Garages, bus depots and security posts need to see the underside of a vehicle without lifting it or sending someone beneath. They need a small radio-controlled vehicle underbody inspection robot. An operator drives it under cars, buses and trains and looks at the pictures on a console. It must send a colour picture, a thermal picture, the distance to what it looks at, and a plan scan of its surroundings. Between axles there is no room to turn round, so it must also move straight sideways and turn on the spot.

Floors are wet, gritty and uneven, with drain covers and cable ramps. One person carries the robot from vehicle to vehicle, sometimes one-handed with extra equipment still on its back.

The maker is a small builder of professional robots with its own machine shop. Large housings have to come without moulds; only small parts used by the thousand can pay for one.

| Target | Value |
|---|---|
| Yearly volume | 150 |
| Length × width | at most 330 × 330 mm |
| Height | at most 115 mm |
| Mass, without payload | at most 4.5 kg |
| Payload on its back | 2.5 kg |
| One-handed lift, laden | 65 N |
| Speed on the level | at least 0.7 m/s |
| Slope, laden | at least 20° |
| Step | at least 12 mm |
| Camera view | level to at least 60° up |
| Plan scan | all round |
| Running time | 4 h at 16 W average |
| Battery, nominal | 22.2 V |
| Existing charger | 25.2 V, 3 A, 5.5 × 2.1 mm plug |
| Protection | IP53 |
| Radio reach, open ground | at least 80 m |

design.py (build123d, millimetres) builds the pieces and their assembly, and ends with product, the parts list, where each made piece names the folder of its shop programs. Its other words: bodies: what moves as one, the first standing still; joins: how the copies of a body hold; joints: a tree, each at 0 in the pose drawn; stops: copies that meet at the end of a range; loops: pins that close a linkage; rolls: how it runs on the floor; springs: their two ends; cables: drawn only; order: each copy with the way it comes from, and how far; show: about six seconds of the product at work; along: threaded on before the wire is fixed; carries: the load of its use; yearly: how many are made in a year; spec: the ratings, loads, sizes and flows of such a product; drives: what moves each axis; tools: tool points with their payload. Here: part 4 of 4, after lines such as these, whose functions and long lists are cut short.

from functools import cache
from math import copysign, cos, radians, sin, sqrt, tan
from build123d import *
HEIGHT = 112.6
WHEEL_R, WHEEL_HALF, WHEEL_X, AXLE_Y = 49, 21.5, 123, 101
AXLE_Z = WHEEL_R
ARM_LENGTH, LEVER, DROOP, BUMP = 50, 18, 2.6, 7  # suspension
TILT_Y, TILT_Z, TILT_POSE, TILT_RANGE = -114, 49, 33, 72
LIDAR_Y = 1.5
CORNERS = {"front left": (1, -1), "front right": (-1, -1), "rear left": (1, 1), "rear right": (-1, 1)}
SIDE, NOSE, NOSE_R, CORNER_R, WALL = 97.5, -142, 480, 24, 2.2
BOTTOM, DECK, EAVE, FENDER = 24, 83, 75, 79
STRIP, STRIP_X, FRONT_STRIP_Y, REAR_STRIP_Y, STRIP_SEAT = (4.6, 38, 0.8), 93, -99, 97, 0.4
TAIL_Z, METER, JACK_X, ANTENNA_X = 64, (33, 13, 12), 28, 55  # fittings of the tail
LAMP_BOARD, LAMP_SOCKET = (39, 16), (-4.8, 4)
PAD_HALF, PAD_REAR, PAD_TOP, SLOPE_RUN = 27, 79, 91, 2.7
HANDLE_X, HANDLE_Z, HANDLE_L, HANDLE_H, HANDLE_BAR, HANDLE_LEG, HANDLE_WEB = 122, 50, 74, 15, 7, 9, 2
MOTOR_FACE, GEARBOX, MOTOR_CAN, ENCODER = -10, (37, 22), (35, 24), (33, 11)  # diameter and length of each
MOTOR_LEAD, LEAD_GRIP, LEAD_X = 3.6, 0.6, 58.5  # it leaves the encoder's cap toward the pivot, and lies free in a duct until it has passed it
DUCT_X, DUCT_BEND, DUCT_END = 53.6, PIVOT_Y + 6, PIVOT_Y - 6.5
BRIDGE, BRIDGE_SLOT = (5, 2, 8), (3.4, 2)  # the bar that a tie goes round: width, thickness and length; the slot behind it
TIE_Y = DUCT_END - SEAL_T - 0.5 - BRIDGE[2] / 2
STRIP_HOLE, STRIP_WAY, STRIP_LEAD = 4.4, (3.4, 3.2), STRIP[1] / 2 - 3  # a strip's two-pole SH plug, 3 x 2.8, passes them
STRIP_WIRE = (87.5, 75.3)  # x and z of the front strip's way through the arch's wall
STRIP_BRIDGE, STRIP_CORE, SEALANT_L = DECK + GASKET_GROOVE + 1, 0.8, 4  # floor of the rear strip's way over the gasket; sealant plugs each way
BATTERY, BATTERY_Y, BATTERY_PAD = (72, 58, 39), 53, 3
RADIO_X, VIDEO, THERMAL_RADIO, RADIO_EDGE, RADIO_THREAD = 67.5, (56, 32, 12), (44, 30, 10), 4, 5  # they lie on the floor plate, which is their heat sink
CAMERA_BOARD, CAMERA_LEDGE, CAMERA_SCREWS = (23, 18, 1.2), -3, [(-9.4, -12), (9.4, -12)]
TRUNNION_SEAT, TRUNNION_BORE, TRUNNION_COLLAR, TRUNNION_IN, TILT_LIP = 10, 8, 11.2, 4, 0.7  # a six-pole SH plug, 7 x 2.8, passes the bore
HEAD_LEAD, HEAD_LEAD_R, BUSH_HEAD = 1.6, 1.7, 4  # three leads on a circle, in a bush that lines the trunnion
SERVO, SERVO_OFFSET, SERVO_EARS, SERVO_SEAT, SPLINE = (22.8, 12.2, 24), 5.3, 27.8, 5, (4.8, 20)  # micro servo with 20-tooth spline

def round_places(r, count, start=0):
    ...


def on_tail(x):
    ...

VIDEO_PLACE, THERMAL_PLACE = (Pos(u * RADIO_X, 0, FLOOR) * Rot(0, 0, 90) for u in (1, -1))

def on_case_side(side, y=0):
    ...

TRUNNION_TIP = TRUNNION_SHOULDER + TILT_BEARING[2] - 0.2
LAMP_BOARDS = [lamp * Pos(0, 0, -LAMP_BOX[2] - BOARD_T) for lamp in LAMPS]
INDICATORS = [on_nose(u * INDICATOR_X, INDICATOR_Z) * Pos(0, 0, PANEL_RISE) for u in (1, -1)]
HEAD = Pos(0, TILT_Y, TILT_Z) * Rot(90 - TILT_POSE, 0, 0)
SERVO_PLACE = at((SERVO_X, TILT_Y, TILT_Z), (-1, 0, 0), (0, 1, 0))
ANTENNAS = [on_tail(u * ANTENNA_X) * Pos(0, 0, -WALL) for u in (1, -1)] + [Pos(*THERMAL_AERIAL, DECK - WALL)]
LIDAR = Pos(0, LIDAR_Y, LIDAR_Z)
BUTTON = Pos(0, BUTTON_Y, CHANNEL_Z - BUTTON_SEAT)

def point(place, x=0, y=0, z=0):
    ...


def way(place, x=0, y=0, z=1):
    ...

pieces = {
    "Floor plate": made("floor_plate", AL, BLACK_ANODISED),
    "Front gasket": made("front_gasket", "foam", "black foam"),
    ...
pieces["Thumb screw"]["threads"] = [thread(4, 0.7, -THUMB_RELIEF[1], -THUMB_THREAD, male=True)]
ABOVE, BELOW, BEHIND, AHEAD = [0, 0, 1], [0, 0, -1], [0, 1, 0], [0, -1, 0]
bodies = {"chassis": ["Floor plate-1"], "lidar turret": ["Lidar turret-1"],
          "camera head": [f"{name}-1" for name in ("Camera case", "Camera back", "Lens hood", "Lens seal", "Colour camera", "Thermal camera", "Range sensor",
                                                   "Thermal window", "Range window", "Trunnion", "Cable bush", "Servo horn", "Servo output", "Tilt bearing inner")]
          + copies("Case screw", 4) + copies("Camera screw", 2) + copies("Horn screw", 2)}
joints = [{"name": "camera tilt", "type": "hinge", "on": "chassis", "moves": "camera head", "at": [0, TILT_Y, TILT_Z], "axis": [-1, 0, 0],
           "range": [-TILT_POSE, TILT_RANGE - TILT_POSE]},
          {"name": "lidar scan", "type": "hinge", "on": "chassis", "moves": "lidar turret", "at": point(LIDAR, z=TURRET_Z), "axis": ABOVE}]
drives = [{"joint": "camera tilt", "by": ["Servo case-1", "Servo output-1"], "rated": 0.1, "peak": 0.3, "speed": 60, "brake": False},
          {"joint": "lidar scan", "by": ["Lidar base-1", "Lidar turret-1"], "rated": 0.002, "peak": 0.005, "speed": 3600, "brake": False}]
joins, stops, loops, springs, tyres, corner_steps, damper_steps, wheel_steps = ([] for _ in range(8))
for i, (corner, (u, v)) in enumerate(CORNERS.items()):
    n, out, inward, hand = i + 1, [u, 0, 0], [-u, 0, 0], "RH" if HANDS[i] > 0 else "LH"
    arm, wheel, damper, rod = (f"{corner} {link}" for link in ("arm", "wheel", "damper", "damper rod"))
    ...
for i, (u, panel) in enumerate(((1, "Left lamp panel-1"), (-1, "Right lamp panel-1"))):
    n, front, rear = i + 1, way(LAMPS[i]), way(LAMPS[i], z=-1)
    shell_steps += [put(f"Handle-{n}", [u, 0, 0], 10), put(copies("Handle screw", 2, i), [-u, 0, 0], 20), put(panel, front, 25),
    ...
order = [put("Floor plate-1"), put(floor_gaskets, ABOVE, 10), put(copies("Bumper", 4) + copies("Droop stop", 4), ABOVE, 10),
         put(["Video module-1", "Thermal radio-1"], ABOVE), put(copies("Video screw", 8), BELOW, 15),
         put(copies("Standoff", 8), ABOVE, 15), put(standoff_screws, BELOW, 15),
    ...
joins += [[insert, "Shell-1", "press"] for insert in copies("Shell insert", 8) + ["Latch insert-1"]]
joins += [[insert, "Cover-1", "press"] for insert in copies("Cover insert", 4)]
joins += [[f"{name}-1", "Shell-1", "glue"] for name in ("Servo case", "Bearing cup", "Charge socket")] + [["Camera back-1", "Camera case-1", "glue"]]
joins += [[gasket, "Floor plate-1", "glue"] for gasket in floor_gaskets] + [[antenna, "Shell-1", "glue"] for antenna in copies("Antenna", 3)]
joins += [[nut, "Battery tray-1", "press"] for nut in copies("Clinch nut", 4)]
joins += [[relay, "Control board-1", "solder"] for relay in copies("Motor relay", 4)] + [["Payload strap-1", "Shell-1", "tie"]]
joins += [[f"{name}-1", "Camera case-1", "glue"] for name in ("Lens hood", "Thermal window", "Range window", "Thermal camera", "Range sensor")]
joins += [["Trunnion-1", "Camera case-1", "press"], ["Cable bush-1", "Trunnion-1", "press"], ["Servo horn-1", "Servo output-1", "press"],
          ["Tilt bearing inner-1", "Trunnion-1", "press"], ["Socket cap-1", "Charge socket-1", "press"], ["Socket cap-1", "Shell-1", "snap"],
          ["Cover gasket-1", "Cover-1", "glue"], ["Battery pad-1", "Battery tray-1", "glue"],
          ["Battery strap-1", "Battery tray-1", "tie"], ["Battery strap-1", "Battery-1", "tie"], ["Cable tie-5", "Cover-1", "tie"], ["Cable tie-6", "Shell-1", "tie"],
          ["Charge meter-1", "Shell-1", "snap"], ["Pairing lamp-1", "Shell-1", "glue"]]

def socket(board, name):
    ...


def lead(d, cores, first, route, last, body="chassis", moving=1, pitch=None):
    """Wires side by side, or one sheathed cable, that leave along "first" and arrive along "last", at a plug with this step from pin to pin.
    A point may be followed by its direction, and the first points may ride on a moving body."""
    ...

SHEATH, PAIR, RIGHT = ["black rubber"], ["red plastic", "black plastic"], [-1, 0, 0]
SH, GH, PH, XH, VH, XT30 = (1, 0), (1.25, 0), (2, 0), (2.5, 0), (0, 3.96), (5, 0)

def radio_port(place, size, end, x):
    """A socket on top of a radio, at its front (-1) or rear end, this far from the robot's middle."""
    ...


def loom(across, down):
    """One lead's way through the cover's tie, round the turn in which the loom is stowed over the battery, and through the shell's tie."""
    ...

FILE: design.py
cables = [
    *lead(2.4, PAIR, BEHIND, [(20, BATTERY_Y + BATTERY[1] / 2 - 1, 61), (20, 89, 63), (20, 98, 64), socket("power", "battery")], BELOW, pitch=XT30),
    *lead(2.4, PAIR[::-1], ABOVE, [socket("power", "control"), (-31, 98, 65), (-44, 82, 64), (-46, 50, 62), (-45, 28, 65), (-40, 16, 65),
                                   socket("control", "power")], BELOW, pitch=XT30),
    *lead(1.2, PAIR, BELOW, [point(BUTTON, z=-19), (0, 92, 62, *AHEAD), (0, 86, 68, *ABOVE), (0, 73, 82.5, *AHEAD), (13, 60, 82.5, 1, 0, 0), (32, 54, 82), (40, 40, 81),
                             *loom(1.1, -1.2), (55, 35, 75), (46, 44, 69), (44, 70, 60), (35, 87, 55), (10, 87, 55), (-6, 90, 54),
                             socket("power", "button")], BELOW, pitch=PH),
    *lead(1.2, PAIR, AHEAD, [point(on_tail(0), 11, 0, -METER[2]), (-11, 111, 62), socket("power", "meter")], BELOW, pitch=(2 * PH[0], 0)),
    *lead(1.8, PAIR[::-1], AHEAD, [point(on_tail(JACK_X), z=-13), (30, 115, 63), socket("power", "charge")], BELOW, pitch=VH),
    *lead(1, PAIR, AHEAD, [point(on_tail(-JACK_X), z=-WALL - 5), (-30, 112, 69), (-43, 86, 71), (-45, 50, 70),
                           (-42, 26, 72), (-35, 23, 68), (-28, 18, 59), (-8, 12, 55), socket("control", "pairing lamp")], BELOW, pitch=GH),
    *lead(2.4, SHEATH, ABOVE, [radio_port(VIDEO_PLACE, VIDEO, 1, 60), (59, 21, 54), (50, 9, 64), (29, -2, 60), socket("control", "video")], BELOW),
    *lead(1.2, PAIR, ABOVE, [radio_port(THERMAL_PLACE, THERMAL_RADIO, 1, 60), (-59, 14, 54), (-48, 2, 64), (-27, -4, 57), socket("control", "thermal")], BELOW, pitch=XH),
    *lead(1.2, SHEATH, RIGHT, [point(ANTENNAS[2], -15, 0, -0.4), (-59, -47, 77), (-65, -32, 66), radio_port(THERMAL_PLACE, THERMAL_RADIO, -1, 65)], BELOW),
    *lead(2, SHEATH, BELOW, [point(LIDAR), (0, LIDAR_Y, 66, *BELOW), (8, 2, 58, 1, 0, 0), (30, 5, 61), (39, 13, 70), (39, 24, 78), *loom(-1.3, -0.8),
                             (62, 20, 73), (48, 0, 70), (34, -10, 62), (10, -8, 57), socket("control", "lidar")], BELOW),
    *lead(1, [*PAIR[::-1], "orange plastic"], BEHIND, [point(SERVO_PLACE, SERVO_OFFSET + SERVO[0] / 2, 3, -15), (43, -86, 51), (30, -72, 53),
                                                       (14, -50, 60), (11, -25, 59), socket("control", "servo")], BELOW, pitch=XH),
]

# from the thermal camera, the colour camera and the range sensor, through the trunnion and round a loop that takes the tilt
HEAD_ROUTES = [((-4, 6, 0), (-0.5, -1, 0), [(-45, -70, 66), (-56, -45, 64), (-61, -23, 53), radio_port(THERMAL_PLACE, THERMAL_RADIO, -1, 61)]),
               ((-3, 1.8, CAMERA_LEDGE), (-1, 0, 0.5), [(-36, -74, 64), (10, -64, 70), (46, -54, 71), (60, -34, 59), radio_port(VIDEO_PLACE, VIDEO, -1, 61)]),
               ((3, 6.5, 3), (-1, -1, 0), [(-38, -68, 53), (-28, -50, 53), (-18, -38, 60), (-12, -24, 58), socket("control", "range")])]
for (start, first, tail), (x, y), x_loop in zip(HEAD_ROUTES, round_places(HEAD_LEAD_R, 3), (-47, -49, -51)):
    bush = [point(HEAD * on_case_side(-1), x, y, z) + RIGHT for z in (-TRUNNION_IN, TRUNNION_TIP / 2, TRUNNION_TIP + BUSH_HEAD, TRUNNION_TIP + BUSH_HEAD + 2)]
    z = bush[0][2]
    route = [point(HEAD, *start), *bush, (x_loop + 2, TILT_Y + 5, z + 1), (x_loop, TILT_Y + 16, z + 4), (x_loop + 3, -85, z + 8), *tail]
    cables += lead(HEAD_LEAD, SHEATH, way(HEAD, *first), route, BELOW, "camera head", 5)
# A motor's lead is free for 40 mm, past its arm's pivot, and bends no tighter than 13 diameters at full bump; the tie holds it behind the seal
for corner, (u, v) in CORNERS.items():
    held = [(u * DUCT_X, v * y, AXLE_Z, 0, -v, 0) for y in (DUCT_END, TIE_Y - BRIDGE[2] / 2)]
    run = [(u * DUCT_X, -26, AXLE_Z, *BEHIND), (u * 51.5, -14, 61, -u * 0.1, 0, 1), (u * 48, -26, 73, -u * 0.1, -1, 0), (u * 45, -38, 61, *BELOW)] if v < 0 \
        else [(u * 46, 2.5, 59, -u * 0.15, -1, 0)]
    start = (u * LEAD_X, v * (AXLE_Y - ENCODER[0] / 2), AXLE_Z)
    cables += lead(MOTOR_LEAD, SHEATH, [0, -v, 0], [start, *held, *run, socket("control", corner)], BELOW, f"{corner} arm")
for i, (u, side) in enumerate(((1, "left"), (-1, "right"))):
    lamp = [point(LAMP_BOARDS[i], LAMP_SOCKET[0], LAMP_SOCKET[1] + 3, -2), (u * 53, -129, 67), (u * 44, -121, 69), (u * 41, -95, 68), (u * 28, -66, 60), (u * 15, -36, 55)]
    indicator = [point(INDICATORS[i], z=-9), (u * 39.5, -124, 38), (u * 40, -106, 35), (u * 39, -90, 39), (u * 32, -82, 50), (u * 14, -64, 54), (u * 6, -36, 54)]
    front_strip = [(u * STRIP_X, FRONT_STRIP_Y + STRIP_LEAD, FENDER - STRIP_SEAT), (u * 90.5, -81.5, 75.5),
                   *[(u * STRIP_WIRE[0], y, STRIP_WIRE[1], *BEHIND) for y in (-77, -72, -67)],
                   (u * 83, -61, 75), (u * 62, -58, 72), (u * 36, -48, 63), (u * 25, -34, 55)]
    rear_strip = [(u * STRIP_X, REAR_STRIP_Y - STRIP_LEAD, DECK + 1), *[(u * x, REAR_STRIP_Y - STRIP_LEAD, STRIP_BRIDGE + STRIP_WAY[1] / 2) for x in (72, 66, 60)]]
    rear_strip += [(51, 74, 85), (47, 52, 82), (43, 35, 80), *loom(1, -0.1), (58, 27, 73), (44, 16, 63), (32, 13, 56), (17, 10, 54)] if u > 0 \
        else [(-42, 81, 83.5), (10, 81, 83), (37, 70, 83), (43, 52, 80), (40, 35, 78), *loom(0, 0.8), (58, 29, 70), (44, 20, 61), (24, 19, 56), (-4, 17, 53), (-10, 11, 52)]
    antenna = [point(ANTENNAS[i], u * 8, 0, -0.4)]
    antenna += [(49, 112, 65), (50, 80, 65), (56, 56, 64), (66, 33, 61)] if u > 0 \
        else [(-41, 121, 72), (-20, 119, 76), (25, 118, 75), (44, 104, 68), (47, 80, 63), (53, 56, 61), (63, 34, 57)]
    cables += [*lead(1, PAIR, ABOVE, [*lamp, socket("control", f"{side} lamp")], BELOW, pitch=PH),
               *lead(1, PAIR, way(INDICATORS[i], z=-1), [*indicator, socket("control", f"{side} indicator")], BELOW, pitch=GH),
               *lead(STRIP_CORE, PAIR, BELOW, [*front_strip, socket("control", f"front {side} strip")], BELOW, pitch=SH),
               *lead(STRIP_CORE, PAIR, [-u, 0, 0], [*rear_strip, socket("control", f"rear {side} strip")], BELOW, pitch=SH),
               *lead(1.2, SHEATH, AHEAD, [*antenna, radio_port(VIDEO_PLACE, VIDEO, 1, 65.5 + 1.5 * u)], BELOW)]

product = {
    "name": "Vehicle underbody inspection robot", "yearly": 150,
    "pieces": pieces, "bodies": bodies, "joins": joins, "joints": joints, "drives": drives,
    "stops": stops, "loops": loops, "springs": springs, "cables": cables, "order": order,
    "rolls": {"along": AHEAD, "wheels": tyres},
    "tools": [{"on": "Cover-1", "at": [0, 50, PAD_TOP], "payload_kg": 2.5}],
    "carries": [{"on": ["Cover-1"], "newtons": 25}],
    "show": [{"move": {"camera tilt": -TILT_POSE, "lidar scan": 360}, "seconds": 0.8},
             {"light": True, "move": {"roll": 250, "lidar scan": 1080}, "seconds": 1.6},
             {"move": {"camera tilt": TILT_RANGE - TILT_POSE, "lidar scan": 1800}, "seconds": 1.4},
             {"move": {"roll": 320, "front left arm": BUMP, "rear right arm": BUMP, "lidar scan": 2160}, "seconds": 0.8},
             {"move": {"roll": 0, "front left arm": 0, "rear right arm": 0, "camera tilt": 0, "lidar scan": 2880}, "seconds": 1.6}],
    "spec": {"size": [289, 300, HEIGHT], "grams": 4100, "volts": 22.2, "watts": 16, "run_hours": 4, "ip": 53,
             "loads": [{"on": "Handle-1", "newtons": 65, "way": ABOVE, "at": [HANDLE_X - HANDLE_BAR / 2, 0, HANDLE_Z - HANDLE_H / 2]}]},
}
